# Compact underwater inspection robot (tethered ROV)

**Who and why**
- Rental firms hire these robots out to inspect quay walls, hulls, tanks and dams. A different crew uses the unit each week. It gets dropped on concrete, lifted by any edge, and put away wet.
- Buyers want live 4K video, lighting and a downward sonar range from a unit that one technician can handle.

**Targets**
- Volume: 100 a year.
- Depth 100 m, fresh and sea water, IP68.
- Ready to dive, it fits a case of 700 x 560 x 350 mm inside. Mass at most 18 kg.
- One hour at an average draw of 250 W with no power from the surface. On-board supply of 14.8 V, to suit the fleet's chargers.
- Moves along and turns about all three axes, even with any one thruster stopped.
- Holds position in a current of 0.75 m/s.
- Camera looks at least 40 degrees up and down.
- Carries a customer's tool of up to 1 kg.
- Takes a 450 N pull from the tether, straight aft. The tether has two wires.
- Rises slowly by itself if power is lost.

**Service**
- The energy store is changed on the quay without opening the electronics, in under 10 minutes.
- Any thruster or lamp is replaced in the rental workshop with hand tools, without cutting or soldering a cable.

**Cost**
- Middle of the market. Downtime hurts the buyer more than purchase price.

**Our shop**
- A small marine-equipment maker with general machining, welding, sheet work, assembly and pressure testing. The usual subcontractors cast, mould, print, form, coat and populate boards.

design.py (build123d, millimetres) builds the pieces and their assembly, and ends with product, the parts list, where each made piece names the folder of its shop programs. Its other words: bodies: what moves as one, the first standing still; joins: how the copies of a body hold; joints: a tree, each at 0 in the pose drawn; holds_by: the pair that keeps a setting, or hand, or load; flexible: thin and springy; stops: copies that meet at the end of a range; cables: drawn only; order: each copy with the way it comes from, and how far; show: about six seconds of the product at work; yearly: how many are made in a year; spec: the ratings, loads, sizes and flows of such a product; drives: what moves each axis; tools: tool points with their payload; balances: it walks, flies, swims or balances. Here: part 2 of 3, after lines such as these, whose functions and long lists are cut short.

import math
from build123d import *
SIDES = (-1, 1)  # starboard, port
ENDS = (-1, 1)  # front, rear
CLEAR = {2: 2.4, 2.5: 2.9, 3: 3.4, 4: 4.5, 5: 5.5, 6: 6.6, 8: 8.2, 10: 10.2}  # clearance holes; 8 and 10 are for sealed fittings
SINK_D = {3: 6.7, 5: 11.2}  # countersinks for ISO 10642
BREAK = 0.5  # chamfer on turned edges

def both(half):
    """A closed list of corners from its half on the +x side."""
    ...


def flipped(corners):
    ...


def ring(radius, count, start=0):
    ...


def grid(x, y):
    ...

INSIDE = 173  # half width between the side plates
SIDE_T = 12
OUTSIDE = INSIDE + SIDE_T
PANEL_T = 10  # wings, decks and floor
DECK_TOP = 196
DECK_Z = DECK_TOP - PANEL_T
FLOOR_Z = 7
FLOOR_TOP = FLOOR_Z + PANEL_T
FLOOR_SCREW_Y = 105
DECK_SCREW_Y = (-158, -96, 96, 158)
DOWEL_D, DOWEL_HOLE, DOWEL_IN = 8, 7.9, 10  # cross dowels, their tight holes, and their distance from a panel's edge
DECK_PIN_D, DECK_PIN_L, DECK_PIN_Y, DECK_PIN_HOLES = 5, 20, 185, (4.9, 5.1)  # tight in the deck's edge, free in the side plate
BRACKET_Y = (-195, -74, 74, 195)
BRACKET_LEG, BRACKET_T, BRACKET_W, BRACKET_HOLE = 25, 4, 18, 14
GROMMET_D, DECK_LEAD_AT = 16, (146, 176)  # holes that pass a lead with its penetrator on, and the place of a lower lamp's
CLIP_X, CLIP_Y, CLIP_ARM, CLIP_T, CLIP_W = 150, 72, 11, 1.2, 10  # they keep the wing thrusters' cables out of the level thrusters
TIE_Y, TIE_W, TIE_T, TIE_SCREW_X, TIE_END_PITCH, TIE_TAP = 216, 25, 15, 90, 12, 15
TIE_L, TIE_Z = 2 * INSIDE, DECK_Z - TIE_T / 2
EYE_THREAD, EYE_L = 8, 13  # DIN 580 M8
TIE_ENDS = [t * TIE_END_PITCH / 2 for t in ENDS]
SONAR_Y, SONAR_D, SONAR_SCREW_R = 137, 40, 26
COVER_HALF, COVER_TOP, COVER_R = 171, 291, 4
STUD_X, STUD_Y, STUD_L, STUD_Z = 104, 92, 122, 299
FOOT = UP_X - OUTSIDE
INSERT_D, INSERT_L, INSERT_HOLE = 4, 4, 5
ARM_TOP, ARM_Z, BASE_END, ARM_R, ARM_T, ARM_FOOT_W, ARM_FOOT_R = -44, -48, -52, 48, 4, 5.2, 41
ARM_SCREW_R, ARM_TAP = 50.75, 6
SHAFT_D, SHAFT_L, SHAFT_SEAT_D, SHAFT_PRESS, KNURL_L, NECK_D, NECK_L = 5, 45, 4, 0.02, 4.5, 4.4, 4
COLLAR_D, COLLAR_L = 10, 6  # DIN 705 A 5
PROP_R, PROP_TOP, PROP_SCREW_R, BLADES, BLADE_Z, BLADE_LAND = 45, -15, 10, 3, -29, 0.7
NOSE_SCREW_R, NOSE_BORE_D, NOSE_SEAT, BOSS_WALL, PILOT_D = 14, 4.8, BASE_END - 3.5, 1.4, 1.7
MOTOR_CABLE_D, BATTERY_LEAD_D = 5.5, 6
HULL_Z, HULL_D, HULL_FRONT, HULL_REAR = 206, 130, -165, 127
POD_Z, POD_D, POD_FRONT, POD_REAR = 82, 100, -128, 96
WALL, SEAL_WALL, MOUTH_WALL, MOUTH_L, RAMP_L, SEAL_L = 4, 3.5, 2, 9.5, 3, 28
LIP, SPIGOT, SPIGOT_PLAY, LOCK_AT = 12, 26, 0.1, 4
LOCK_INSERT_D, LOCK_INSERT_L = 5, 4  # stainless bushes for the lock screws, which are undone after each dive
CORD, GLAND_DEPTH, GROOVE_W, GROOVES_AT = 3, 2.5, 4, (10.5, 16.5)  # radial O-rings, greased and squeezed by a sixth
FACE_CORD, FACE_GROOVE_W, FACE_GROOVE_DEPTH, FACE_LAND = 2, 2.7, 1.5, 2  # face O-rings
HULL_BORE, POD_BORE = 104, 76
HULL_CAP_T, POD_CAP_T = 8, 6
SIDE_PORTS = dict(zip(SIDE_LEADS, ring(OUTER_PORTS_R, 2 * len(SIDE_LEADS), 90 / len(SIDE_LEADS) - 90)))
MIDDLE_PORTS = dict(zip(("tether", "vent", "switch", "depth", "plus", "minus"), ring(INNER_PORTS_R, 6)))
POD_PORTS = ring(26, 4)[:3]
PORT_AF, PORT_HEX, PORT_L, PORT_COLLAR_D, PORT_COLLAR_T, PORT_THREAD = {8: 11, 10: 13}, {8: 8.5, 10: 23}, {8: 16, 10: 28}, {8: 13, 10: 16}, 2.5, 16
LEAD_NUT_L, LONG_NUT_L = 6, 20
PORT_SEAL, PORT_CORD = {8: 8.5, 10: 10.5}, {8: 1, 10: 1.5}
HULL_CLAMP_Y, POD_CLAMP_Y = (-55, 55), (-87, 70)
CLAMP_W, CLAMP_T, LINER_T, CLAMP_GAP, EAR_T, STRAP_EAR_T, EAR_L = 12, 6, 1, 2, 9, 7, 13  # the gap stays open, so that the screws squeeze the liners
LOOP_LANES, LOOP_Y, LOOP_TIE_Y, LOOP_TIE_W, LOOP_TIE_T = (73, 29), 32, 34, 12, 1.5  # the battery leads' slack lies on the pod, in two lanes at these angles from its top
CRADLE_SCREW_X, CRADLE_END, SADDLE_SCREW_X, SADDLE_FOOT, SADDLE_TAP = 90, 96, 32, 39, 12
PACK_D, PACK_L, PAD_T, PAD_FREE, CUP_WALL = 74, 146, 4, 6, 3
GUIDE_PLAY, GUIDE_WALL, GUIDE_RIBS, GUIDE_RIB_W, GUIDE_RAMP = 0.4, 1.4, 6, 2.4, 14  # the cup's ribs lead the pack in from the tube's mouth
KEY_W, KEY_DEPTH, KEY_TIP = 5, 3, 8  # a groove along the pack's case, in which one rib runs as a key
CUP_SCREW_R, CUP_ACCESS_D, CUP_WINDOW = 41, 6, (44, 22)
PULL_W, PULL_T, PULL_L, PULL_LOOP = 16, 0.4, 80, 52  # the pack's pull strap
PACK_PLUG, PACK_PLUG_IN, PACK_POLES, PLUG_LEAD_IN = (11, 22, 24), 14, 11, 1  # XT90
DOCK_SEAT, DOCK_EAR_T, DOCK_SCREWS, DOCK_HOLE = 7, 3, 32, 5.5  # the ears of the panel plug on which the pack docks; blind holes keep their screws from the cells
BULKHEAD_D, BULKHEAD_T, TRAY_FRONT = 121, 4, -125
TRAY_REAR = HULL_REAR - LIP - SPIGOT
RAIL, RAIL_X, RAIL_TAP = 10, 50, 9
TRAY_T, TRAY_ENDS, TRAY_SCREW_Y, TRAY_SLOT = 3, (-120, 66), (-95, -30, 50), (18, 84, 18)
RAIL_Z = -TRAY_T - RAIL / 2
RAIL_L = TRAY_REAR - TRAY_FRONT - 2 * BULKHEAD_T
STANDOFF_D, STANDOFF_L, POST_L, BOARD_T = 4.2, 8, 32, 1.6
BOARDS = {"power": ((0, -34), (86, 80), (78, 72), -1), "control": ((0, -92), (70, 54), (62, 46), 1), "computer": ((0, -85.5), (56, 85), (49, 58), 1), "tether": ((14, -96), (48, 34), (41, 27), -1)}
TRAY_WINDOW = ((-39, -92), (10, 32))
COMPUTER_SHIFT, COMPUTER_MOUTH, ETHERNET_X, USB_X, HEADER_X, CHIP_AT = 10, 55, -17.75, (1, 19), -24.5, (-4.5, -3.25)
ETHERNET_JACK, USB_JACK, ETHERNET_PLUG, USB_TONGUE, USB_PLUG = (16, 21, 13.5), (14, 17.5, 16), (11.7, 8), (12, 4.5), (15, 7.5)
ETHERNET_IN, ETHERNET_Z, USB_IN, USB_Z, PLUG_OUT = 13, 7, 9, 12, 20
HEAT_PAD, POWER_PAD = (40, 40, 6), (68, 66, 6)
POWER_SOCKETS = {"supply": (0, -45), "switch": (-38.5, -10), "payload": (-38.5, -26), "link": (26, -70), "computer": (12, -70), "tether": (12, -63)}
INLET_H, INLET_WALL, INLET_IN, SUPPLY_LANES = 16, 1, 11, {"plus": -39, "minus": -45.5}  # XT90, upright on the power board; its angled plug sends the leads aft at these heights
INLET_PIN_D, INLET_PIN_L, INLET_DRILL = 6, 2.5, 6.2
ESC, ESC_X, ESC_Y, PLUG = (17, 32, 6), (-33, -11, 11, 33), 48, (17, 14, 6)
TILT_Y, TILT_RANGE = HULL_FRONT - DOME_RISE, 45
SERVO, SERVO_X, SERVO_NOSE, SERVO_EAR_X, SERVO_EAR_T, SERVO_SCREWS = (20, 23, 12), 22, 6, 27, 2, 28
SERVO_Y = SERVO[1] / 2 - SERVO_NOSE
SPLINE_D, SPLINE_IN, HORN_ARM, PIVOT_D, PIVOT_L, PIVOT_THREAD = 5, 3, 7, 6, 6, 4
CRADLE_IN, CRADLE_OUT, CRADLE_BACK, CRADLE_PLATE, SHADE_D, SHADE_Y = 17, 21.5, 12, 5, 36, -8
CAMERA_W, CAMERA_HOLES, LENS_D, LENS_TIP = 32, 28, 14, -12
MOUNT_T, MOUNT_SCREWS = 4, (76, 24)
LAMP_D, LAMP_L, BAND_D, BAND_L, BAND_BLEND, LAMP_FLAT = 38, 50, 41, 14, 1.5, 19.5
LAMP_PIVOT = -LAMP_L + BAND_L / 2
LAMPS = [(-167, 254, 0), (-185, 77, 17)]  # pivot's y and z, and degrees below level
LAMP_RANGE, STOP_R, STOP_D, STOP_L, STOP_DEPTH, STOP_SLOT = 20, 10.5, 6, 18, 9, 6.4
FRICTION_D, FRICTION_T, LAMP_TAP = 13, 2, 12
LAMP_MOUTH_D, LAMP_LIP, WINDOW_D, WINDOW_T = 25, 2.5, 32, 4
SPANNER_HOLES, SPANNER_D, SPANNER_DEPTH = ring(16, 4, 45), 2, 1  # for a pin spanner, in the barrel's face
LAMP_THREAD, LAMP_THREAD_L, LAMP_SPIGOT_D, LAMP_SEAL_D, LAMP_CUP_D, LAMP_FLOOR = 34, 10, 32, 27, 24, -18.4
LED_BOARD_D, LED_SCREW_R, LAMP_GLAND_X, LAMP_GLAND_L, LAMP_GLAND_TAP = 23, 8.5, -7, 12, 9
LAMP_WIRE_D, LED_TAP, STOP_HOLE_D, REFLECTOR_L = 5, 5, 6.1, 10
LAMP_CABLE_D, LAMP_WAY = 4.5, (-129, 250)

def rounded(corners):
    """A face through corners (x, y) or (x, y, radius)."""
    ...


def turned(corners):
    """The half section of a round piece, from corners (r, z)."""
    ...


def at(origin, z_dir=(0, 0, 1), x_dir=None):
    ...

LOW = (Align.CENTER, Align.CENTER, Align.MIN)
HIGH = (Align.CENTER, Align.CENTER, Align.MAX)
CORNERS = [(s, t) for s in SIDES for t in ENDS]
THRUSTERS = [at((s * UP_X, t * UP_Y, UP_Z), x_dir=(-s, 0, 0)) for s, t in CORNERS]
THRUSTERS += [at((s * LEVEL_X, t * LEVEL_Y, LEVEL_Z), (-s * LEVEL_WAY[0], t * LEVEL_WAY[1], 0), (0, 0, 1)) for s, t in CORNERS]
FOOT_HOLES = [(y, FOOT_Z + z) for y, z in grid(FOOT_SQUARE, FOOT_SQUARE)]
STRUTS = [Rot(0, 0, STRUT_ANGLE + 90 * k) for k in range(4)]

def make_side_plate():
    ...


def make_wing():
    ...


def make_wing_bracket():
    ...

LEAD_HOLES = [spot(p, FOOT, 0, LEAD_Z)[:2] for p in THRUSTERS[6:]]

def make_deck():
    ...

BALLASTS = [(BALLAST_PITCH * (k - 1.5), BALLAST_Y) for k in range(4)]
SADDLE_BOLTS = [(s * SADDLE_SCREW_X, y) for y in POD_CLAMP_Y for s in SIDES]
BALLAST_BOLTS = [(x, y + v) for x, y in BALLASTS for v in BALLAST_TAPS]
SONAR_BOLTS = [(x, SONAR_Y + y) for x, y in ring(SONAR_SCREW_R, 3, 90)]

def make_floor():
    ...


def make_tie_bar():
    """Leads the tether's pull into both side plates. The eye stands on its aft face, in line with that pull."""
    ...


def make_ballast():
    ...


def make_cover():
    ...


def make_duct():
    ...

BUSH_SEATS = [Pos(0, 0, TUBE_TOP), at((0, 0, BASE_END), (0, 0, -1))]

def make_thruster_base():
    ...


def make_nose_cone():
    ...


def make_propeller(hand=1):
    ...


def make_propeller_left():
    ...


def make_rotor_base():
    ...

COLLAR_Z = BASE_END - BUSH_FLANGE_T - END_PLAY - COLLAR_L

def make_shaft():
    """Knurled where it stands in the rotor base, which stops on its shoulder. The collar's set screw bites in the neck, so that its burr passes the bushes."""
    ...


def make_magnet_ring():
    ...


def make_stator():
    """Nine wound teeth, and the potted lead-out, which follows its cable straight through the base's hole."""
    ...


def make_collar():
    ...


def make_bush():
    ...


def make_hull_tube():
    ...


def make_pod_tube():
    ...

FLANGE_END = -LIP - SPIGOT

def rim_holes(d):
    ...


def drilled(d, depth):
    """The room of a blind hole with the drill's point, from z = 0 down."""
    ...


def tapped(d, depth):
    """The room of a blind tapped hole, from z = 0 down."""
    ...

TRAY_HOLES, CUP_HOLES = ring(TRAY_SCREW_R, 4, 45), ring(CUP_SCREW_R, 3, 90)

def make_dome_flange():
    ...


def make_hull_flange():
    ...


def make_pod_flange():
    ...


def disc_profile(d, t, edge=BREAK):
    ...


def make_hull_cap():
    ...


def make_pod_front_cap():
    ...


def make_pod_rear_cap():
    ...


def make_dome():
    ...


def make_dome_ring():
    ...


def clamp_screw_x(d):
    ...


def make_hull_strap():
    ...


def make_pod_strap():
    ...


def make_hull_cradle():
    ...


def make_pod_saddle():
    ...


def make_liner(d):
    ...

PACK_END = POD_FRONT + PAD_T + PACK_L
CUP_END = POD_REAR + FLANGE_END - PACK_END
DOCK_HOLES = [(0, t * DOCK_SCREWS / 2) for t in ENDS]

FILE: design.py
def make_battery_cup():
    """A sleeve whose ribs and key lead the pack onto the plug in its floor, at z = 0. It is screwed to the rear flange, and the leads lie still behind the floor."""
    outer, guide = POD_D / 2 - WALL - 0.4, PACK_D / 2 + GUIDE_PLAY
    bore, mouth, foot = outer - GUIDE_WALL, POD_FRONT - FLANGE_END + 0.5 - PACK_END, CUP_END - CUP_WALL
    key, key_start = KEY_W / 2 - GUIDE_PLAY, mouth + GUIDE_RAMP
    with BuildPart() as cup:
        revolve(turned([(0, 0), (bore, 0), (bore, mouth), (outer - BREAK, mouth), (outer, mouth + BREAK), (outer, CUP_END - BREAK), (outer - BREAK, CUP_END), (POD_BORE / 2, CUP_END),
                        (POD_BORE / 2, foot), (bore, foot), (bore, CUP_WALL), (0, CUP_WALL)]))
        with BuildSketch(*[Plane.XZ.rotated((0, 0, 360 * k / GUIDE_RIBS)) for k in range(GUIDE_RIBS)]):
            add(rounded([(guide, 0), (guide, key_start), (bore, mouth), (bore + 0.2, mouth), (bore + 0.2, 0)]))
        extrude(amount=GUIDE_RIB_W / 2, both=True)
        with BuildSketch(Plane.YZ.offset(guide - KEY_DEPTH)):
            add(rounded(both([(key, 0), (key, key_start + KEY_TIP), (GUIDE_RIB_W / 4, key_start)])))
        extrude(amount=KEY_DEPTH + 1)
        with BuildSketch(Plane.XY.offset(CUP_WALL)):
            SlotCenterToCenter(DOCK_SCREWS, PACK_PLUG[0] + 5, rotation=90)
        extrude(amount=DOCK_SEAT - CUP_WALL)
        Box(PACK_PLUG[0] + GUIDE_PLAY, PACK_PLUG[1] + GUIDE_PLAY, DOCK_SEAT, align=LOW, mode=Mode.SUBTRACT)
        with Locations(*[(x, y, DOCK_SEAT) for x, y in DOCK_HOLES]):
            Cylinder(INSERT_D / 2, DOCK_HOLE, align=HIGH, mode=Mode.SUBTRACT)
        with Locations(*CUP_HOLES):
            Cylinder(CUP_ACCESS_D / 2, CUP_WALL, align=LOW, mode=Mode.SUBTRACT)
            Cylinder(CLEAR[3] / 2, CUP_END, align=LOW, mode=Mode.SUBTRACT)
        with BuildSketch(*[Plane((0, 0, CUP_END / 2), (y, -x, 0), (-x, -y, 0)) for x, y in CUP_HOLES]):
            RectangleRounded(*CUP_WINDOW, 5)
        extrude(amount=outer, mode=Mode.SUBTRACT)
    return cup.part


def make_pull_strap():
    """Taped to both sides of the pack, whose front face is z = 0. Its loop lies in the pad's window."""
    r, rise = PACK_D / 2, PULL_T + 0.2 - PAD_T
    inside = [(r - 2, PULL_L), (r - 2, 0), (PULL_LOOP / 2 - 2, 0), (PULL_LOOP / 2 - 10, rise)]
    outside = [(PULL_LOOP / 2 - 10, rise - PULL_T), (PULL_LOOP / 2 - 2, -PULL_T), (r + 1, -PULL_T), (r + 1, PULL_L)]
    with BuildPart() as strap:
        extrude(Plane.YZ * rounded(inside + flipped(inside) + flipped(outside) + outside), PULL_W / 2, both=True)
        Cylinder(r + PULL_T, 3 * PULL_L, mode=Mode.INTERSECT)
        Cylinder(r, PULL_L, align=LOW, mode=Mode.SUBTRACT)
    return strap.part


def keyed_plug(wall=0):
    """The section of an XT90 plug, less that wall: the corners at its minus pole are cut off, so that it goes in one way only."""
    x, y, corner = PACK_PLUG[0] / 2 - wall, PACK_PLUG[1] / 2 - wall, 3 - 0.6 * wall
    return rounded(both([(x, -y), (x, y - corner), (x - corner, y)]))


def make_battery():
    with BuildPart() as pack:
        Cylinder(PACK_D / 2, PACK_L, align=HIGH)
        fillet(pack.edges().filter_by(GeomType.CIRCLE), 3)
        with Locations((PACK_D / 2, 0, 0)):
            Box(2 * KEY_DEPTH, KEY_W, PACK_L, align=HIGH, mode=Mode.SUBTRACT)
        extrude(keyed_plug(), PACK_PLUG_IN, dir=(0, 0, -1), mode=Mode.SUBTRACT)
    return pack.part


def make_battery_plug():
    """A panel plug; the pack's end is z = 0."""
    with BuildPart() as plug:
        extrude(Pos(0, 0, -PACK_PLUG_IN) * keyed_plug(), PACK_PLUG[2], dir=(0, 0, 1))
        chamfer(plug.edges().group_by(Axis.Z)[0], PLUG_LEAD_IN)
        with BuildSketch(Plane.XY.offset(DOCK_SEAT)):
            SlotCenterToCenter(DOCK_SCREWS, PACK_PLUG[0] + 2, rotation=90)
            with Locations(*DOCK_HOLES):
                Circle(CLEAR[3] / 2, mode=Mode.SUBTRACT)
        extrude(amount=DOCK_EAR_T)
    return plug.part


def on_pod(angle, radius):
    """x and z from the pod's axis, at that angle from its top."""
    return radius * math.sin(math.radians(angle)), radius * math.cos(math.radians(angle))


def make_loop_tie():
    """A hook-and-loop strap round the pod, over the leads' slack on both shoulders. It is opened by hand before the hull is lifted."""
    def band(t):
        inner, over = POD_D / 2 + t, POD_D / 2 + BATTERY_LEAD_D + 0.5 + t
        (low, high), leave = LOOP_LANES, math.degrees(math.acos(inner / over))
        with BuildSketch() as outline:
            with BuildLine():
                ThreePointArc(on_pod(low + leave, inner), (0, -inner), on_pod(-low - leave, inner))
                for s in SIDES:
                    Line(on_pod(s * (low + leave), inner), on_pod(s * low, over))
                    ThreePointArc(*[on_pod(s * a, over) for a in (low, (low + high) / 2, high)])
                    Line(on_pod(s * high, over), on_pod(0, inner + 0.2))
            make_face()
        return outline.sketch

    with BuildPart() as tie:
        extrude(band(LOOP_TIE_T), LOOP_TIE_W / 2, both=True)
        extrude(band(0), LOOP_TIE_W / 2, both=True, mode=Mode.SUBTRACT)
    return tie.part


# ---- Electronics tray
RAILS = [(s * RAIL_X, RAIL_Z) for s in SIDES]
MOUNT_HOLES = grid(*MOUNT_SCREWS)


def rear_bulkhead_sketch():
    with BuildSketch() as bulkhead:
        Circle(BULKHEAD_D / 2)
        with BuildSketch(mode=Mode.PRIVATE) as opening:
            Circle(HULL_BORE / 2 - 2)
            with Locations(*RAILS):
                Circle(6.5, mode=Mode.SUBTRACT)
        add(opening.sketch, mode=Mode.SUBTRACT)
    return bulkhead.sketch


def make_rear_bulkhead():
    """Carries the tray, and leads its heat to the flange."""
    with BuildPart() as bulkhead:
        extrude(rear_bulkhead_sketch(), BULKHEAD_T)
        with Locations(*TRAY_HOLES):
            Hole(CLEAR[3] / 2)
        with Locations(*[(x, y, BULKHEAD_T) for x, y in RAILS]):
            CounterSinkHole(CLEAR[3] / 2, SINK_D[3] / 2, counter_sink_angle=90)
    return bulkhead.part


def front_bulkhead_sketch():
    with BuildSketch() as bulkhead:
        Circle(BULKHEAD_D / 2)
        with Locations((0, 43)):
            SlotOverall(54, 16, mode=Mode.SUBTRACT)
        with Locations(*RAILS, *MOUNT_HOLES):
            Circle(CLEAR[3] / 2, mode=Mode.SUBTRACT)
    return bulkhead.sketch


def make_front_bulkhead():
    with BuildPart() as bulkhead:
        extrude(front_bulkhead_sketch(), BULKHEAD_T)
    return bulkhead.part


RAIL_Y = (TRAY_FRONT + TRAY_REAR) / 2


def make_rail():
    with BuildPart() as rail:
        Box(RAIL, RAIL_L, RAIL)
        with Locations(*[at((0, t * RAIL_L / 2, 0), (0, t, 0)) for t in ENDS]):
            add(tapped(3, RAIL_TAP), mode=Mode.SUBTRACT)
        with Locations(*[(0, y - RAIL_Y) for y in TRAY_SCREW_Y]):
            Hole(3 / 2)
    return rail.part


def board_holes(name):
    (x, y), _, holes, _ = BOARDS[name]
    return [(x + u, y + v) for u, v in grid(*holes)]


STANDOFFS = [(x, y, BOARDS[name][3]) for name in BOARDS if name != "control" for x, y in board_holes(name)]
POSTS = board_holes("control")


def tray_sketch():
    with BuildSketch() as tray:
        with Locations((0, sum(TRAY_ENDS) / 2)):
            RectangleRounded(2 * RAIL_X + RAIL, TRAY_ENDS[1] - TRAY_ENDS[0], 3)
        with Locations((0, TRAY_SLOT[0])):
            RectangleRounded(*TRAY_SLOT[1:], 4, mode=Mode.SUBTRACT)
        with Locations(TRAY_WINDOW[0]):
            RectangleRounded(*TRAY_WINDOW[1], 4, mode=Mode.SUBTRACT)
        with Locations(*[(s * RAIL_X, y) for s in SIDES for y in TRAY_SCREW_Y]):
            Circle(CLEAR[3] / 2, mode=Mode.SUBTRACT)
    return tray.sketch


def make_tray_deck():
    with BuildPart() as tray:
        extrude(tray_sketch(), TRAY_T)
        with Locations(*[p[:2] for p in STANDOFFS]):
            Hole(STANDOFF_D / 2)
        with Locations(*POSTS):
            Hole(2.5 / 2)
    return tray.part


def bare_board(name, shift=0):
    _, size, holes, _ = BOARDS[name]
    with BuildPart() as board:
        with BuildSketch():
            with Locations((0, shift)):
                RectangleRounded(*size, 2)
            with Locations(*grid(*holes)):
                Circle(2.7 / 2, mode=Mode.SUBTRACT)
        extrude(amount=BOARD_T)
    return board.part


INLET_PINS = [(0, t * PACK_POLES / 2) for t in ENDS]


def make_power_board():
    """It lies face down, so that its y runs against the tray's."""
    (x, y), (inlet_x, inlet_y) = BOARDS["power"][0], POWER_SOCKETS["supply"]
    with BuildPart() as board:
        add(bare_board("power"))
        with Locations((inlet_x - x, y - inlet_y)), Locations(*INLET_PINS):
            Hole(INLET_DRILL / 2)
    return board.part


def make_control_board():
    return bare_board("control")


# Each socket's mouth, with z out of it and y up from its board
COMPUTER_ETHERNET = at((ETHERNET_X, COMPUTER_MOUTH, BOARD_T), (0, 1, 0), (-1, 0, 0))
COMPUTER_USB = [at((x, COMPUTER_MOUTH, BOARD_T), (0, 1, 0), (-1, 0, 0)) for x in USB_X]
MODULE_ETHERNET = at((-BOARDS["tether"][1][0] / 2, 0, BOARD_T), (-1, 0, 0), (0, -1, 0))
MODULE_TERMINAL = (17, 0)


def jack(size, mouth, heights, depth):
    """A socket's shell behind z = 0, standing on y = 0, with a mouth at each height."""
    with BuildPart() as shell:
        Box(size[0], size[2], size[1], align=(Align.CENTER, Align.MIN, Align.MAX))
        with Locations(*[(0, y) for y in heights]):
            Box(*mouth, depth, align=HIGH, mode=Mode.SUBTRACT)
    return shell.part


def make_computer():
    """Board, holes and sockets are those of the Raspberry Pi 4: M2.5 on 58 x 49, 3.5 from one end; USB and Ethernet face aft from the other."""
    with BuildPart() as computer:
        add(bare_board("computer", COMPUTER_SHIFT))
        for place, size in ((CHIP_AT, (20, 20, 10)), ((HEADER_X, 0), (5, 51, 8.5))):
            with Locations((*place, BOARD_T)):
                Box(*size, align=LOW)
        with Locations(COMPUTER_ETHERNET):
            add(jack(ETHERNET_JACK, ETHERNET_PLUG, [ETHERNET_Z], ETHERNET_IN))
        with Locations(*COMPUTER_USB):
            add(jack(USB_JACK, USB_TONGUE, [USB_Z - 8.5, USB_Z], USB_IN))
    return computer.part


def make_tether_module():
    with BuildPart() as module:
        add(bare_board("tether"))
        for place, size in (((5, 0), (12, 12, 4)), (MODULE_TERMINAL, (8, 16, 9))):
            with Locations((*place, BOARD_T)):
                Box(*size, align=LOW)
        with Locations(MODULE_ETHERNET):
            add(jack(ETHERNET_JACK, ETHERNET_PLUG, [ETHERNET_Z], ETHERNET_IN))
    return module.part


def make_data_plug(tongue, depth, grip):
    with BuildPart() as plug:
        Box(*grip, PLUG_OUT, align=LOW)
        chamfer(plug.edges().group_by(Axis.Z)[-1], 1.5)
        Box(*tongue, depth, align=HIGH)
    return plug.part


def make_post():
    with BuildPart() as post:
        with BuildSketch():
            RegularPolygon(4.5 / 2, 6, major_radius=False, rotation=30)
        extrude(amount=POST_L)
        Cylinder(2.5 / 2, TRAY_T, align=HIGH)
        with Locations((0, 0, POST_L)):
            Cylinder(2.5 / 2, 7, align=HIGH, mode=Mode.SUBTRACT)
    return post.part


def make_heat_pad(size):
    """Squeezed between a board and the tray, which leads the heat through its rails to the rear flange."""
    with BuildPart() as pad:
        Box(*size, align=LOW)
    return pad.part


def make_supply_inlet():
    """It stands on the power board, in which its two pins are soldered."""
    with BuildPart() as inlet:
        extrude(keyed_plug(), INLET_H, dir=(0, 0, 1))
        extrude(Pos(0, 0, INLET_H) * keyed_plug(INLET_WALL), INLET_IN, dir=(0, 0, -1), mode=Mode.SUBTRACT)
        with Locations(*INLET_PINS):
            Cylinder(INLET_PIN_D / 2, INLET_PIN_L, align=HIGH)
    return inlet.part


def make_supply_plug():
    """Its angled hood covers both solder cups."""
    with BuildPart() as plug:
        with Locations((0, 0, INLET_H)):
            Box(*PACK_PLUG[:2], POWER_Z - SUPPLY_LANES["minus"] + BATTERY_LEAD_D / 2 + INLET_WALL - INLET_H, align=LOW)
        chamfer(plug.edges().group_by(Axis.Z)[-1].sort_by(Axis.Y)[-1], 6)
        extrude(Pos(0, 0, INLET_H) * keyed_plug(INLET_WALL), INLET_IN, dir=(0, 0, -1))
        chamfer(plug.edges().group_by(Axis.Z)[0], BREAK)
    return plug.part


def make_speed_controller():
    with BuildPart() as controller:
        Box(*ESC, align=LOW)
        fillet(controller.edges().filter_by(Axis.Y), 1)
        with Locations((0, ESC[1] / 2, ESC[2] / 2)):
            Box(PLUG[0] - 4, 8, PLUG[2] - 2, mode=Mode.SUBTRACT)
    return controller.part


def make_motor_plug():
    with BuildPart() as plug:
        with Locations((0, PLUG[1] / 2, 0)):
            Box(*PLUG)
        chamfer(plug.edges().filter_by(Axis.Y).group_by(Axis.X)[-1], 1.5)
        Box(PLUG[0] - 4, 8, PLUG[2] - 2)
    return plug.part


# ---- Camera tilt
MOUNT_Y = TRAY_FRONT - TILT_Y
SERVO_HOLES = [SERVO_Y + t * SERVO_SCREWS / 2 for t in ENDS]


def make_camera_bracket():
    with BuildPart() as bracket:
        with BuildSketch(Plane.XZ.offset(-MOUNT_Y)):
            RectangleRounded(MOUNT_SCREWS[0] + 9, MOUNT_SCREWS[1] + 9, 4)
            with Locations(*MOUNT_HOLES):
                Circle(CLEAR[3] / 2, mode=Mode.SUBTRACT)
        extrude(amount=MOUNT_T)
        with BuildSketch(Plane.YZ.offset(SERVO_X)):
            add(rounded([(MOUNT_Y, -14), (MOUNT_Y, 14), (SERVO_HOLES[1] - 1, 5), (SERVO_HOLES[0] - 3.5, 5, 2), (SERVO_HOLES[0] - 3.5, -12, 5)]))
            with Locations((SERVO_Y, 2)):
                Rectangle(SERVO[1] + 0.6, SERVO[2] + 4.6, mode=Mode.SUBTRACT)
            with Locations(*[(y, 0) for y in SERVO_HOLES]):
                Circle(PILOT_D / 2, mode=Mode.SUBTRACT)
        extrude(amount=SERVO_EAR_X - SERVO_X)
        with BuildSketch(Plane.YZ.offset(-SERVO_EAR_X)):
            add(rounded([(MOUNT_Y, -14), (MOUNT_Y, 14), (-7, 6.5, 5), (-7, -6.5, 5)]))
            Circle(PIVOT_D / 2 + 0.25, mode=Mode.SUBTRACT)
        extrude(amount=SERVO_EAR_X - SERVO_X)
    return bracket.part


def horn_outline(play=0):
    """The servo's one-armed horn, which turns the cradle by a pocket of the same shape."""
    return Pos(HORN_ARM / 2, 0) * SlotCenterToCenter(HORN_ARM, SPLINE_D + 2 * play, mode=Mode.PRIVATE)


def make_camera_cradle():
    with BuildPart() as cradle:
        with BuildSketch(Plane.YZ.offset(CRADLE_IN)):
            add(rounded([(CRADLE_BACK, -9), (CRADLE_BACK, 9), (SHADE_Y, 5), (SHADE_Y, -5)]))
        extrude(amount=CRADLE_OUT - CRADLE_IN)
        mirror(about=Plane.YZ)
        with BuildSketch(Plane.XZ.offset(-CRADLE_BACK)):
            RectangleRounded(2 * CRADLE_IN + 1, CAMERA_W + 2, 3)
            Circle(LENS_D / 2 + 2, mode=Mode.SUBTRACT)
            with Locations(*grid(CAMERA_HOLES, CAMERA_HOLES)):
                Circle(PILOT_D / 2, mode=Mode.SUBTRACT)
        extrude(amount=CRADLE_PLATE)
        with BuildSketch(Plane.XZ.offset(-SHADE_Y - 2)):
            Circle(SHADE_D / 2)
            Circle(LENS_D / 2 + 0.5, mode=Mode.SUBTRACT)
        extrude(amount=2)
        with BuildSketch(Plane.YZ.offset(CRADLE_OUT)):
            add(horn_outline(0.25))
        extrude(amount=-SPLINE_IN, mode=Mode.SUBTRACT)
        with Locations(at((CRADLE_OUT, 0, 0), (1, 0, 0))):
            Hole(CLEAR[2] / 2, CRADLE_OUT)
        with Locations(at((-CRADLE_OUT, 0, 0), (-1, 0, 0))):
            Hole((PIVOT_THREAD + 1) / 2, CRADLE_OUT - CRADLE_IN)
    return cradle.part


def make_servo_case():
    with BuildPart() as case:
        with Locations((SERVO_X + SERVO[0] / 2, SERVO_Y, 0)):
            Box(*SERVO)
        with Locations((SERVO_EAR_X + SERVO_EAR_T / 2, SERVO_Y, 0)):
            Box(SERVO_EAR_T, SERVO_SCREWS + 4.5, SERVO[2])
        with Locations(*[at((SERVO_EAR_X, y, 0), (1, 0, 0)) for y in SERVO_HOLES]):
            Hole(CLEAR[2] / 2)
        with Locations(at((SERVO_X, 0, 0), (1, 0, 0))):
            Cylinder(SPLINE_D / 2 + 0.03, 5, align=LOW, mode=Mode.SUBTRACT)
    return case.part


def make_servo_spline():
    with BuildPart() as spline:
        with BuildSketch(Plane.YZ.offset(CRADLE_OUT)):
            add(horn_outline())
        extrude(amount=-SPLINE_IN)
        with Locations(at((CRADLE_OUT - SPLINE_IN, 0, 0), (1, 0, 0))):
            Cylinder(SPLINE_D / 2, SERVO_X + 5 - CRADLE_OUT + SPLINE_IN, align=LOW)
            Cylinder(2 / 2, 6, align=LOW, mode=Mode.SUBTRACT)
    return spline.part


def make_camera():
    """A 32 mm board camera with an M12 lens, looking along -y."""
    with BuildPart() as camera:
        with BuildSketch(Plane.XZ.offset(-CRADLE_BACK)):
            RectangleRounded(CAMERA_W, CAMERA_W, 1.5)
            with Locations(*grid(CAMERA_HOLES, CAMERA_HOLES)):
                Circle(CLEAR[2] / 2, mode=Mode.SUBTRACT)
        extrude(amount=-BOARD_T)
        with Locations(at((0, CRADLE_BACK, 0), (0, -1, 0))):
            Cylinder(LENS_D / 2, CRADLE_BACK - LENS_TIP, align=LOW)
            Box(14, 14, BOARD_T + 4, align=HIGH)
        with Locations(at((0, LENS_TIP, 0), (0, -1, 0))):
            Cone(2, LENS_D / 2 - 1.5, 1.5, align=HIGH, mode=Mode.SUBTRACT)
    return camera.part


# ---- Lamp
WINDOW_Z = -LAMP_LIP - WINDOW_T
BAND_Z = -LAMP_L + BAND_L
BARREL_END = BAND_Z + 0.3
LAMP_BASE = [(LAMP_SEAL_D / 2, WINDOW_Z), (LAMP_SEAL_D / 2, WINDOW_Z - FACE_GROOVE_DEPTH), (LAMP_SPIGOT_D / 2 - 0.3, WINDOW_Z - FACE_GROOVE_DEPTH), (LAMP_SPIGOT_D / 2, WINDOW_Z - FACE_GROOVE_DEPTH - 0.3),
             (LAMP_SPIGOT_D / 2, BAND_Z + LAMP_THREAD_L), (LAMP_THREAD / 2, BAND_Z + LAMP_THREAD_L - 1), (LAMP_THREAD / 2, BAND_Z), (BAND_D / 2 - BAND_BLEND, BAND_Z), (BAND_D / 2, BAND_Z - BAND_BLEND),
             (BAND_D / 2, -LAMP_L + 1), (BAND_D / 2 - 1, -LAMP_L)]
RELIEF_W, RELIEF_D, BARREL_RELIEF = 2.5, LAMP_THREAD - 1.6, BAND_Z + LAMP_THREAD_L + 3
BARREL_BORE = [(LAMP_THREAD / 2 + 0.3, BARREL_END), (LAMP_THREAD / 2, BARREL_END + 0.3), (LAMP_THREAD / 2, BARREL_RELIEF), (LAMP_SPIGOT_D / 2 + 0.1, BARREL_RELIEF),
               (LAMP_SPIGOT_D / 2 + 0.1, -LAMP_LIP), (LAMP_MOUTH_D / 2, -LAMP_LIP), (LAMP_MOUTH_D / 2, -1.5), (LAMP_MOUTH_D / 2 + 1.5, 0)]
BARREL_SKIN = [(LAMP_D / 2 - 1, 0), (LAMP_D / 2, -1), (LAMP_D / 2, BARREL_END + 0.3), (LAMP_D / 2 - 0.3, BARREL_END)]
LED_SCREWS = ring(LED_SCREW_R, 2, 90)
STOPS = [(LAMP_FLAT, -s * STOP_R, LAMP_PIVOT) for s in SIDES]  # the stop pin's hole for either side of the robot


def make_lamp_base():
    """Heat sink, seal seat and pivot in one."""
    with BuildPart() as base:
        revolve(turned([(0, LAMP_FLOOR), (LAMP_CUP_D / 2, LAMP_FLOOR), (LAMP_CUP_D / 2, WINDOW_Z), *LAMP_BASE, (0, -LAMP_L)]))
        with Locations((0, 0, BAND_Z)):
            add(make_tube(RELIEF_D, LAMP_THREAD + 1, RELIEF_W), mode=Mode.SUBTRACT)
        split(bisect_by=Plane.YZ.offset(LAMP_FLAT), keep=Keep.BOTTOM)
        with Locations(at((LAMP_FLAT, 0, LAMP_PIVOT), (1, 0, 0))):
            add(tapped(5, LAMP_TAP), mode=Mode.SUBTRACT)
        with Locations(*[at(stop, (1, 0, 0)) for stop in STOPS]):
            Cylinder(STOP_HOLE_D / 2, STOP_DEPTH, align=HIGH, mode=Mode.SUBTRACT)
        with Locations(at((LAMP_GLAND_X, 0, -LAMP_L), (0, 0, -1))):
            add(tapped(8, LAMP_GLAND_TAP), mode=Mode.SUBTRACT)
            Hole(LAMP_WIRE_D / 2)
        with Locations(*[(x, y, LAMP_FLOOR) for x, y in LED_SCREWS]):
            add(tapped(2, LED_TAP), mode=Mode.SUBTRACT)
    return base.part


def make_lamp_barrel():
    with BuildPart() as barrel:
        revolve(turned(BARREL_BORE + BARREL_SKIN))
        with Locations(*SPANNER_HOLES):
            add(drilled(SPANNER_D, SPANNER_DEPTH), mode=Mode.SUBTRACT)
    return barrel.part


def make_lamp_window():
    with BuildPart() as window:
        revolve(turned(disc_profile(WINDOW_D, WINDOW_T, 0.2)))
    return window.part


def make_lamp_board():
    with BuildPart() as board:
        with BuildSketch():
            Circle(LED_BOARD_D / 2)
            with Locations(*LED_SCREWS):
                Circle(2.2 / 2, mode=Mode.SUBTRACT)
        extrude(amount=BOARD_T)
    return board.part


REFLECTOR_Z = LAMP_FLOOR + BOARD_T


def make_reflector():
    mouth = REFLECTOR_Z + REFLECTOR_L
    with BuildPart() as cone:
        revolve(turned([(5, REFLECTOR_Z), (5.8, REFLECTOR_Z), (5.8, REFLECTOR_Z + 2), (LAMP_CUP_D / 2 - 0.25, mouth - 0.8), (LAMP_CUP_D / 2 - 0.25, mouth), (LAMP_CUP_D / 2 - 0.85, mouth), (5, REFLECTOR_Z + 2.4)]))
    return cone.part


def make_lamp_gland():
    with BuildPart() as gland:
        with BuildSketch():
            RegularPolygon(11 / 2, 6, major_radius=False)
        extrude(amount=4)
        Cylinder(5, LAMP_GLAND_L, align=LOW)
        Cylinder(8 / 2, LAMP_GLAND_TAP - 2, align=HIGH)
        Hole(LAMP_CABLE_D / 2 + 0.05)
    return gland.part


# ---- Standard parts
HEADS = {"ISO4762": {3: (5.5, 3), 4: (7, 4)}, "ISO7380": {3: (5.7, 1.65), 4: (7.6, 2.2), 5: (9.5, 2.75)}, "ISO7045": {2: (4, 1.6), 2.5: (5, 2.1)}, "TAPPING": {2.2: (4.2, 1.8)}}


def make_tube(bore, outside, length):
    with BuildPart() as tube:
        Cylinder(outside / 2, length, align=LOW)
        if bore:
            Hole(bore / 2)
    return tube.part


def make_screw(standard, d, length):
    """The head bears on z = 0, and the shank points to -z."""
    if standard == "ISO10642":
        head, top = [(0, 0), (1.12 * d, 0), (d / 2, -0.62 * d)], 0
    else:
        across, top = HEADS[standard][d]
        crown = {"ISO4762": (0.45, 0.9), "ISO7380": (0.3, 0.2)}.get(standard, (0.33, 0.5))
        head = [(0, top), (crown[0] * across, top), (across / 2, crown[1] * top), (across / 2, 0), (d / 2, 0)]
    with BuildPart() as screw:
        revolve(turned([*head, (d / 2, -length + 0.12 * d), (0.38 * d, -length), (0, -length)]))
        with BuildSketch(Plane.XY.offset(top)):
            RegularPolygon(0.3 * d, 6, major_radius=False)
        extrude(amount=-0.35 * d, mode=Mode.SUBTRACT)
    return screw.part


def make_nut(d, flats, height, collar=0.0, dome=0.0):
    with BuildPart() as nut:
        with BuildSketch():
            RegularPolygon(flats / 2, 6, major_radius=False)
        extrude(amount=height)
        if collar:
            Cylinder(flats / 2 - 0.25, height + collar, align=LOW)
        if dome:
            with Locations((0, 0, height + collar)):
                Sphere(dome, arc_size1=0, align=LOW)
        Cylinder(d / 2, height + collar, align=LOW, mode=Mode.SUBTRACT)
    return nut.part


def make_o_ring(bore, cord):
    with BuildPart() as seal:
        Torus((bore + cord) / 2, cord / 2)
    return seal.part


def make_cross_dowel():
    """Pressed in flush, with its driver slot, and so its thread, toward the panel's edge."""
    with BuildPart() as dowel:
        Cylinder(DOWEL_D / 2, PANEL_T)
        chamfer(dowel.edges().filter_by(GeomType.CIRCLE), BREAK)
        with Locations(Rot(0, 90, 0)):
            Hole(5 / 2)
        with Locations((0, 0, PANEL_T / 2)):
            Box(DOWEL_D, 1, 1.2, align=HIGH, mode=Mode.SUBTRACT)
    return dowel.part


def make_port_fitting(d, top_d, top_l, bore=0.0, stem_bore=0.0):
    """A bulkhead fitting of that thread, with the groove for its O-ring: penetrator, blank, vent, sensor, switch or socket."""
    with BuildPart() as fitting:
        with BuildSketch():
            RegularPolygon(PORT_AF[d] / 2, 6, major_radius=False)
        extrude(amount=PORT_HEX[d])
        Cylinder(PORT_COLLAR_D[d] / 2, PORT_COLLAR_T, align=LOW)
        Cylinder(top_d / 2, top_l, align=LOW)
        add(make_tube(PORT_SEAL[d], PORT_SEAL[d] + 2.8 * PORT_CORD[d], 0.75 * PORT_CORD[d]), mode=Mode.SUBTRACT)
        Cylinder(d / 2, PORT_THREAD, align=HIGH)
        if bore:
            Cylinder(bore / 2, top_l, align=LOW, mode=Mode.SUBTRACT)
            Hole((stem_bore or bore) / 2)
    return fitting.part


def make_eye_bolt():
    """DIN 580 M8. Its ring lies in the plane of the tether's pull."""
    with BuildPart() as eye:
        Cylinder(20 / 2, 6, align=LOW)
        Cylinder(EYE_THREAD / 2, EYE_L, align=HIGH)
        with Locations(at((0, 0, 18), (1, 0, 0))):
            Torus(14, 4)
    return eye.part

def make_cable_clip():
    """A P-clip: its tab lies on z = 0, and its loop, along y, stands CLIP_ARM from the screw."""
    bore = MOTOR_CABLE_D / 2
    with BuildPart() as clip:
        with BuildSketch(Plane.XZ):
            with Locations((-CLIP_W / 2, 0)):
                Rectangle(CLIP_W / 2 + CLIP_ARM, 2 * CLIP_T, align=(Align.MIN, Align.MIN))
            with Locations((CLIP_ARM, bore + CLIP_T)):
                Circle(bore + CLIP_T)
                Circle(bore, mode=Mode.SUBTRACT)
        extrude(amount=CLIP_W / 2, both=True)
        Hole(5.3 / 2)
    return clip.part


def make_grommet(cable_d):
    """A split sleeve with a flange on z = 0; squeezed in its hole, it grips the cable."""
    with BuildPart() as grommet:
        Cylinder(GROMMET_D / 2 + 1.5, 1.5, align=LOW)
        Cylinder(GROMMET_D / 2 + 0.25, PANEL_T, align=HIGH)
        Hole(cable_d / 2)
    return grommet.part


def make_sonar():
    with BuildPart() as sonar:
        revolve(turned([(0, -PANEL_T), (SONAR_D / 2, -PANEL_T, 2), (SONAR_D / 2, 0), (SONAR_SCREW_R + 4, 0), (SONAR_SCREW_R + 4, 7), (22, 7), (22, 28, 3), (6, 28), (6, 36), (0, 36)]))
        with Locations(*ring(SONAR_SCREW_R, 3, 90)):
            Hole(3 / 2)
    return sonar.part


def make_leak_probe():
    with BuildPart() as probe:
        Box(12, 6, 3, align=LOW)
    return probe.part


def make_battery_pad():
    with BuildPart() as pad:
        Cylinder(PACK_D / 2 - 4, PAD_FREE, align=LOW)
        with BuildSketch():
            RectangleRounded(PULL_W + 4, PULL_LOOP, 3)
        extrude(amount=PAD_FREE, mode=Mode.SUBTRACT)
    return pad.part


def make_pin(d, length):
    with BuildPart() as pin:
        Cylinder(d / 2, length, align=LOW)
        chamfer(pin.edges().filter_by(GeomType.CIRCLE), d / 10)
    return pin.part


def make_stud():
    with BuildPart() as stud:
        Cylinder(6 / 2, STUD_L, align=HIGH)
    return stud.part


def make_insert(d):
    with BuildPart() as insert:
        Cylinder((d + 1) / 2, INSERT_L, align=HIGH)
        Hole(d / 2)
    return insert.part


def make_set_screw():
    with BuildPart() as screw:
        Cylinder(3 / 2, 3, align=HIGH)
        with BuildSketch():
            RegularPolygon(1.5 / 2, 6, major_radius=False)
        extrude(amount=-1.2, mode=Mode.SUBTRACT)
    return screw.part


# ---- Places of the copies
UP, DOWN, AFT, FORE = (0, 0, 1), (0, 0, -1), (0, 1, 0), (0, -1, 0)
HALVES = [Rot(0, 0, 180), Pos()]  # starboard, port
HANDS = (1, -1, -1, 1, 1, -1, 1, -1)
RED = 3  # the port rear duct is red
HULL_ENDS = [at((0, HULL_FRONT, HULL_Z), FORE, (1, 0, 0)), at((0, HULL_REAR, HULL_Z), AFT, (-1, 0, 0))]
POD_ENDS = [at((0, POD_FRONT, POD_Z), FORE, (1, 0, 0)), at((0, POD_REAR, POD_Z), AFT, (-1, 0, 0))]
MIDDLE_PLACES = {name: HULL_ENDS[1] * Pos(-x, y, HULL_CAP_T) for name, (x, y) in MIDDLE_PORTS.items()}
SIDE_PLACES = {(s, name): HULL_ENDS[1] * Pos(-s * x, y, HULL_CAP_T) for s in SIDES for name, (x, y) in SIDE_PORTS.items()}
SPARE_PORT = (1, "accessory")  # for a payload's lead; the sonar takes the starboard one
POD_PORT_PLACES = [POD_ENDS[1] * Pos(x, y, POD_CAP_T) for x, y in POD_PORTS]
TRAY = Pos(0, 0, HULL_Z)
TILT = Pos(0, TILT_Y, HULL_Z)
ESCS = [TRAY * at((x, ESC_Y, 0 if face > 0 else -TRAY_T), (0, 0, face), (face, 0, 0)) for face in (1, -1) for x in ESC_X]
BRACKETS = [at((s * OUTSIDE, y, DECK_Z), (0, s, 0), (s, 0, 0)) for s in SIDES for y in BRACKET_Y]
EDGE_SCREWS = [(s, y, z + PANEL_T / 2) for s in SIDES for y, z in [(t * FLOOR_SCREW_Y, FLOOR_Z) for t in ENDS] + [(y, DECK_Z) for y in DECK_SCREW_Y]]
STUDS = [Pos(s * STUD_X, t * STUD_Y, 0) for s, t in CORNERS]
CRADLES = [at((0, y, HULL_Z), FORE, (1, 0, 0)) for y in HULL_CLAMP_Y]
SADDLES = [at((0, y, POD_Z), FORE, (1, 0, 0)) for y in POD_CLAMP_Y]
OVER = Rot(0, 0, 180)
CLIPS = [at((s * (CLIP_X - CLIP_ARM), t * CLIP_Y, DECK_Z), DOWN, (s, 0, 0)) for s, t in CORNERS]
LAMP_GROMMETS = [place for s in SIDES for place in (at((s * INSIDE, *LAMP_WAY), (-s, 0, 0)), Pos(s * DECK_LEAD_AT[0], -DECK_LEAD_AT[1], DECK_TOP))]
PACK = at((0, PACK_END, POD_Z), AFT, (-1, 0, 0))
LAMP_PIVOTS = [(s, y, z, dip) for s in SIDES for y, z, dip in LAMPS]
LAMP_PLACES = [at((s * (OUTSIDE + FRICTION_T + LAMP_FLAT), y, z), (0, -math.cos(math.radians(dip)), -math.sin(math.radians(dip))), (-s, 0, 0)) * Pos(0, 0, -LAMP_PIVOT) for s, y, z, dip in LAMP_PIVOTS]
PROBES = [at((0, TRAY_FRONT + BULKHEAD_T, HULL_Z - 54), AFT, (1, 0, 0)), at((0, TRAY_REAR - BULKHEAD_T, HULL_Z - 55), FORE, (1, 0, 0))]


def board_face(name):
    face = BOARDS[name][3]
    return POST_L if name == "control" else STANDOFF_L - TRAY_T if face > 0 else -STANDOFF_L


def board_place(name):
    centre, _, _, face = BOARDS[name]
    return TRAY * at((*centre, board_face(name)), (0, 0, face), (1, 0, 0))


POWER_Z = board_face("power") - BOARD_T
INLET = TRAY * at((*POWER_SOCKETS["supply"], POWER_Z), DOWN, (1, 0, 0))
USB_PLACE = board_place("computer") * COMPUTER_USB[0] * Pos(0, USB_Z)
ETHERNET_PLACES = [board_place(name) * socket * Pos(0, ETHERNET_Z) for name, socket in (("computer", COMPUTER_ETHERNET), ("tether", MODULE_ETHERNET))]


def copies(piece, places, within=(Pos(),)):
    """A copy at each of the places, and there at each of the places within."""
    return [place * inner * piece for place in places for inner in within]


def radial_seals(ends):
    return [end * Pos(0, 0, -LIP - z - GROOVE_W / 2) for end in ends for z in GROOVES_AT]


def lock_screws(ends, d):
    return [end * at((s * d / 2, 0, -LIP - LOCK_AT), (s, 0, 0)) for end in ends for s in SIDES]


LOCKS = lock_screws(HULL_ENDS, HULL_D) + lock_screws(POD_ENDS, POD_D)


def strap_screws(places, d):
    return [p * at((s * clamp_screw_x(d), CLAMP_GAP / 2 + STRAP_EAR_T, 0), AFT) for p in places for s in SIDES]


if __name__ == "__main__":
    duct = make_duct()
    lamp_pivot = at((LAMP_FLAT, 0, LAMP_PIVOT), (1, 0, 0))
    tilt_pivot = TILT * at((-CRADLE_OUT, 0, 0), (-1, 0, 0))
    face_seal = [Pos(0, 0, FACE_CORD / 2 - FACE_GROOVE_DEPTH - 0.25)]
    foot_screws = lambda grip: [at((FOOT + grip, y, z), (1, 0, 0)) for y, z in FOOT_HOLES]
    assembly = Compound(children=[
        *copies(make_side_plate(), [at((x, 0, 0), (1, 0, 0), AFT) for x in (-OUTSIDE, INSIDE)]),  # Side plate
        *copies(make_wing(), HALVES, [Pos(0, 0, DECK_Z)]),  # Wing
        *copies(make_deck(), HALVES, [Pos(0, 0, DECK_Z)]),  # Deck
        Pos(0, 0, FLOOR_Z) * make_floor(),  # Floor-1
        *copies(make_cross_dowel(), [Pos(s * (INSIDE - DOWEL_IN), y, z) for s, y, z in EDGE_SCREWS]),  # Cross dowel
        *copies(make_screw("ISO7380", 5, 30), [at((s * OUTSIDE, y, z), (s, 0, 0)) for s, y, z in EDGE_SCREWS]),  # Frame screw
        *copies(make_pin(DECK_PIN_D, DECK_PIN_L), [at((s * (INSIDE - DECK_PIN_L / 2), t * DECK_PIN_Y, DECK_Z + PANEL_T / 2), (s, 0, 0)) for s, t in CORNERS]),  # Deck pin
        *copies(make_wing_bracket(), BRACKETS),  # Wing bracket
        *copies(make_screw("ISO7380", 5, 25), BRACKETS, [at((BRACKET_T, BRACKET_HOLE, 0), (1, 0, 0))]),  # Bracket screw
        *copies(make_nut(5, 8, 4.7, 1.5), BRACKETS, [at((-SIDE_T, BRACKET_HOLE, 0), (-1, 0, 0))]),  # Bracket nut
        *copies(make_screw("ISO7380", 5, 22), BRACKETS, [at((BRACKET_HOLE, -PANEL_T, 0), FORE)]),  # Wing screw
        *copies(make_nut(5, 8, 4.7, 1.5), BRACKETS, [at((BRACKET_HOLE, BRACKET_T, 0), AFT)]),  # Wing nut
        Pos(0, TIE_Y, TIE_Z) * make_tie_bar(),  # Tie bar-1
        *copies(make_screw("ISO7380", 5, 25), [at((s * OUTSIDE, TIE_Y + y, TIE_Z), (s, 0, 0)) for s in SIDES for y in TIE_ENDS]),  # Tie end screw
        *copies(make_screw("ISO10642", 5, 20), [Pos(s * TIE_SCREW_X, TIE_Y, DECK_TOP) for s in SIDES]),  # Tie screw
        at((0, TIE_Y + TIE_W / 2, TIE_Z), AFT, (1, 0, 0)) * make_eye_bolt(),  # Tether eye-1
        *copies(make_cable_clip(), CLIPS),  # Cable clip
        *copies(make_screw("ISO7380", 5, 20), CLIPS, [at((0, 0, -PANEL_T), DOWN)]),  # Clip screw
        *copies(make_nut(5, 8, 4.7, 1.5), CLIPS, [Pos(0, 0, 2 * CLIP_T)]),  # Clip nut
        *copies(make_grommet(MOTOR_CABLE_D), [Pos(s * x, y, DECK_TOP) for s in SIDES for x, y in LEAD_HOLES]),  # Lead grommet
        *copies(make_grommet(LAMP_CABLE_D), LAMP_GROMMETS),  # Lamp grommet
        *copies(make_ballast(), [Pos(x, y, FLOOR_TOP) for x, y in BALLASTS]),  # Ballast
        *copies(make_screw("ISO7380", 5, 20), [at((x, y, FLOOR_Z), DOWN) for x, y in BALLAST_BOLTS]),  # Ballast screw
        Pos(0, SONAR_Y, FLOOR_TOP) * make_sonar(),  # Sonar-1
        *copies(make_screw("ISO7380", 3, 16), [at((x, y, FLOOR_Z), DOWN) for x, y in SONAR_BOLTS]),  # Sonar screw

        Pos() * make_cover(),  # Cover-1
        *copies(make_stud(), STUDS, [Pos(0, 0, STUD_Z)]),  # Stud
        *copies(make_nut(6, 10, 5.2), STUDS, [Pos(0, 0, DECK_TOP)]),  # Stud nut
        *copies(make_nut(6, 10, 5.2, 1.8), STUDS, [at((0, 0, DECK_Z), DOWN)]),  # Stud lock nut
        *copies(make_tube(6.4, 18, 1.6), STUDS, [Pos(0, 0, COVER_TOP)]),  # Cover washer
        *copies(make_nut(6, 10, 4.8, 2.45, 4.75), STUDS, [Pos(0, 0, COVER_TOP + 1.6)]),  # Cover nut

        *copies(duct, THRUSTERS[:RED] + THRUSTERS[RED + 1:]),  # Duct
        THRUSTERS[RED] * duct,  # Red duct-1
        *copies(make_insert(3), THRUSTERS, foot_screws(0)),  # Insert
        *copies(make_screw("ISO7380", 3, 16), THRUSTERS[:4], foot_screws(SIDE_T)),  # Wing thruster screw
        *copies(make_screw("ISO7380", 3, 14), THRUSTERS[4:], foot_screws(PANEL_T)),  # Deck thruster screw
        *copies(make_thruster_base(), THRUSTERS),  # Thruster base
        *copies(make_screw("ISO7045", 2.5, 8), THRUSTERS, [strut * at((ARM_SCREW_R, 0, ARM_Z), (1, 0, 0)) for strut in STRUTS]),  # Arm screw
        *copies(make_bush(), THRUSTERS, BUSH_SEATS),  # Bush
        *copies(make_stator(), THRUSTERS),  # Stator
        *copies(make_magnet_ring(), THRUSTERS),  # Magnet ring
        *copies(make_rotor_base(), THRUSTERS),  # Rotor base
        *copies(make_shaft(), THRUSTERS),  # Shaft
        *copies(make_collar(), THRUSTERS, [Pos(0, 0, COLLAR_Z)]),  # Collar
        *copies(make_set_screw(), THRUSTERS, [at((0, NECK_D / 2 + 3, COLLAR_Z + COLLAR_L / 2), AFT)]),  # Set screw
        *copies(make_propeller(), [p for p, hand in zip(THRUSTERS, HANDS) if hand > 0]),  # Propeller right
        *copies(make_propeller_left(), [p for p, hand in zip(THRUSTERS, HANDS) if hand < 0]),  # Propeller left
        *copies(make_screw("ISO7045", 2.5, 6), THRUSTERS, [Pos(x, y, PROP_TOP) for x, y in ring(PROP_SCREW_R, 2, 90)]),  # Propeller screw
        *copies(make_nose_cone(), THRUSTERS),  # Nose cone
        *copies(make_screw("TAPPING", 2.2, 9.5), THRUSTERS, [at((0, t * NOSE_SCREW_R, NOSE_SEAT), DOWN) for t in ENDS]),  # Nose screw

        at((0, (HULL_FRONT + HULL_REAR) / 2, HULL_Z), AFT, (1, 0, 0)) * make_hull_tube(),  # Hull tube-1
        HULL_ENDS[0] * make_dome_flange(),  # Dome flange-1
        HULL_ENDS[1] * make_hull_flange(),  # Hull flange-1
        *copies(make_o_ring(118, CORD), radial_seals(HULL_ENDS)),  # Hull seal
        *copies(make_o_ring(HULL_BORE + 2 * FACE_LAND, FACE_CORD), HULL_ENDS, face_seal),  # Hull face seal
        HULL_ENDS[0] * make_dome(),  # Dome-1
        HULL_ENDS[0] * make_dome_ring(),  # Dome ring-1
        HULL_ENDS[1] * make_hull_cap(),  # Hull cap-1
        *copies(make_screw("ISO4762", 3, 14), HULL_ENDS, [Pos(x, y, HULL_CAP_T) for x, y in rim_holes(HULL_D)]),  # Hull screw
        *copies(make_screw("ISO7380", 3, 6), LOCKS),  # Lock screw
        *copies(make_tube(3, LOCK_INSERT_D, LOCK_INSERT_L), LOCKS, [Pos(0, 0, -MOUTH_WALL - SPIGOT_PLAY - 0.25 - LOCK_INSERT_L)]),  # Lock insert
        *copies(make_port_fitting(10, 12, PORT_L[10], BATTERY_LEAD_D + 0.2), [MIDDLE_PLACES["plus"], MIDDLE_PLACES["minus"], *POD_PORT_PLACES[::2]]),  # Penetrator
        *copies(make_port_fitting(10, 12, 36), [MIDDLE_PLACES["vent"], POD_PORT_PLACES[1]]),  # Vent
        MIDDLE_PLACES["tether"] * make_port_fitting(10, 12.5, 38),  # Tether socket-1
        MIDDLE_PLACES["depth"] * make_port_fitting(10, 10, 25),  # Depth sensor-1
        MIDDLE_PLACES["switch"] * make_port_fitting(10, 12.5, 44),  # Switch-1
        *copies(make_o_ring(PORT_SEAL[10], PORT_CORD[10]), [*MIDDLE_PLACES.values(), *POD_PORT_PLACES], [Pos(0, 0, 0.375 * PORT_CORD[10])]),  # Port seal
        *copies(make_nut(10, 16, 5), POD_PORT_PLACES, [at((0, 0, -POD_CAP_T), DOWN)]),  # Port nut
        *copies(make_nut(10, PORT_AF[10], LONG_NUT_L), MIDDLE_PLACES.values(), [at((0, 0, -HULL_CAP_T), DOWN)]),  # Long nut
        *copies(make_port_fitting(8, 10, PORT_L[8], MOTOR_CABLE_D + 0.2, 4.2), [p for port, p in SIDE_PLACES.items() if port != SPARE_PORT]),  # Lead penetrator
        SIDE_PLACES[SPARE_PORT] * make_port_fitting(8, 10, PORT_HEX[8] + 1),  # Blank plug-1
        *copies(make_o_ring(PORT_SEAL[8], PORT_CORD[8]), SIDE_PLACES.values(), [Pos(0, 0, 0.375 * PORT_CORD[8])]),  # Lead seal
        *copies(make_nut(8, PORT_AF[8], LEAD_NUT_L), SIDE_PLACES.values(), [at((0, 0, -HULL_CAP_T), DOWN)]),  # Lead nut
        *copies(make_hull_cradle(), CRADLES),  # Hull cradle
        *copies(make_hull_strap(), CRADLES, [OVER]),  # Hull strap
        *copies(make_liner(HULL_D), CRADLES, [Pos(), OVER]),  # Hull liner
        *copies(make_screw("ISO7380", 5, 18), [at((s * CRADLE_SCREW_X, y, DECK_Z), DOWN) for y in HULL_CLAMP_Y for s in SIDES]),  # Cradle screw
        *copies(make_screw("ISO4762", 4, 16), strap_screws(CRADLES, HULL_D) + strap_screws(SADDLES, POD_D)),  # Strap screw

        at((0, (POD_FRONT + POD_REAR) / 2, POD_Z), AFT, (1, 0, 0)) * make_pod_tube(),  # Pod tube-1
        *copies(make_pod_flange(), POD_ENDS),  # Pod flange
        *copies(make_o_ring(88, CORD), radial_seals(POD_ENDS)),  # Pod seal
        *copies(make_o_ring(POD_BORE + 2 * FACE_LAND, FACE_CORD), POD_ENDS, face_seal),  # Pod face seal
        POD_ENDS[0] * make_pod_front_cap(),  # Pod front cap-1
        POD_ENDS[1] * make_pod_rear_cap(),  # Pod rear cap-1
        *copies(make_screw("ISO4762", 3, 12), POD_ENDS, [Pos(x, y, POD_CAP_T) for x, y in rim_holes(POD_D)]),  # Pod screw
        at((0, POD_FRONT, POD_Z), AFT, (1, 0, 0)) * make_battery_pad(),  # Battery pad-1
        PACK * make_battery(),  # Battery-1
        PACK * Pos(0, 0, -PACK_L) * make_pull_strap(),  # Pull strap-1
        PACK * make_battery_plug(),  # Battery plug-1
        PACK * make_battery_cup(),  # Battery cup-1
        *copies(make_insert(3), [PACK * Pos(x, y, DOCK_SEAT) for x, y in DOCK_HOLES]),  # Dock insert
        *copies(make_screw("ISO7380", 3, 8), [PACK * Pos(x, y, DOCK_SEAT + DOCK_EAR_T) for x, y in DOCK_HOLES]),  # Dock screw
        *copies(make_screw("ISO4762", 3, 8), [PACK * at((x, y, CUP_END - CUP_WALL), DOWN) for x, y in CUP_HOLES]),  # Cup screw
        at((0, LOOP_TIE_Y, POD_Z), FORE, (1, 0, 0)) * make_loop_tie(),  # Loop tie-1
        *copies(make_pod_saddle(), SADDLES),  # Pod saddle
        *copies(make_pod_strap(), SADDLES, [OVER]),  # Pod strap
        *copies(make_liner(POD_D), SADDLES, [Pos(), OVER]),  # Pod liner
        *copies(make_screw("ISO7380", 5, 20), [at((x, y, FLOOR_Z), DOWN) for x, y in SADDLE_BOLTS]),  # Saddle screw

        at((0, TRAY_REAR - BULKHEAD_T, HULL_Z), AFT, (-1, 0, 0)) * make_rear_bulkhead(),  # Rear bulkhead-1
        at((0, TRAY_FRONT + BULKHEAD_T, HULL_Z), FORE, (1, 0, 0)) * make_front_bulkhead(),  # Front bulkhead-1
        *copies(make_rail(), [TRAY * Pos(x, RAIL_Y, z) for x, z in RAILS]),  # Rail
        *copies(make_screw("ISO10642", 3, 12), [TRAY * at((x, TRAY_REAR, z), AFT) for x, z in RAILS]),  # Rear rail screw
        *copies(make_screw("ISO7380", 3, 12), [TRAY * at((x, TRAY_FRONT, z), FORE) for x, z in RAILS]),  # Front rail screw
        *copies(make_screw("ISO4762", 3, 10), [TRAY * at((x, TRAY_REAR - BULKHEAD_T, z), FORE) for x, z in TRAY_HOLES]),  # Bulkhead screw
        TRAY * Pos(0, 0, -TRAY_T) * make_tray_deck(),  # Tray deck-1
        *copies(make_screw("ISO7380", 3, 12), [TRAY * Pos(s * RAIL_X, y, 0) for s in SIDES for y in TRAY_SCREW_Y]),  # Tray screw
        *copies(make_tube(2.5, STANDOFF_D, STANDOFF_L), [TRAY * at((x, y, -TRAY_T if face > 0 else 0), (0, 0, face)) for x, y, face in STANDOFFS]),  # Standoff
        *copies(make_post(), [TRAY * Pos(x, y) for x, y in POSTS]),  # Post
        *copies(make_screw("ISO7045", 2.5, 6), [board_place(name) * Pos(x, y, BOARD_T) for name in BOARDS for x, y in grid(*BOARDS[name][2])]),  # Board screw
        board_place("power") * make_power_board(),  # Power board-1
        board_place("control") * make_control_board(),  # Control board-1
        board_place("computer") * make_computer(),  # Computer-1
        board_place("tether") * make_tether_module(),  # Tether module-1
        TRAY * Pos(*BOARDS["computer"][0]) * make_heat_pad(HEAT_PAD),  # Heat pad-1
        TRAY * at((*BOARDS["power"][0], -TRAY_T), DOWN, (1, 0, 0)) * make_heat_pad(POWER_PAD),  # Power pad-1
        INLET * make_supply_inlet(),  # Supply inlet-1
        INLET * make_supply_plug(),  # Supply plug-1
        USB_PLACE * make_data_plug(USB_TONGUE, USB_IN, USB_PLUG),  # Camera plug-1
        *copies(make_data_plug(ETHERNET_PLUG, ETHERNET_IN, ETHERNET_PLUG), ETHERNET_PLACES),  # Ethernet plug
        *copies(make_speed_controller(), ESCS),  # Speed controller
        *copies(make_motor_plug(), ESCS, [Pos(0, ESC[1] / 2, ESC[2] / 2)]),  # Motor plug
        *copies(make_leak_probe(), PROBES),  # Leak probe

        TILT * make_camera_bracket(),  # Camera bracket-1
        *copies(make_screw("ISO4762", 3, 14), [TRAY * at((x, TRAY_FRONT - MOUNT_T, z), FORE) for x, z in MOUNT_HOLES]),  # Mount screw
        *copies(make_nut(3, 5.5, 2.4, 1.6), [TRAY * at((x, TRAY_FRONT + BULKHEAD_T, z), AFT) for x, z in MOUNT_HOLES]),  # Mount nut
        TILT * make_servo_case(),  # Servo case-1
        TILT * make_servo_spline(),  # Servo spline-1
        *copies(make_screw("TAPPING", 2.2, 6.5), [TILT * at((SERVO_EAR_X + SERVO_EAR_T, y, 0), (1, 0, 0)) for y in SERVO_HOLES]),  # Servo screw
        TILT * make_camera_cradle(),  # Camera cradle-1
        TILT * at((CRADLE_IN, 0, 0), (-1, 0, 0)) * make_screw("ISO7045", 2, 6),  # Horn screw-1
        tilt_pivot * make_insert(PIVOT_THREAD),  # Tilt insert-1
        tilt_pivot * make_tube(PIVOT_THREAD + 0.2, PIVOT_D, PIVOT_L),  # Tilt sleeve-1
        tilt_pivot * Pos(0, 0, PIVOT_L) * make_screw("ISO7380", PIVOT_THREAD, PIVOT_L + INSERT_L),  # Tilt screw-1
        TILT * make_camera(),  # Camera-1
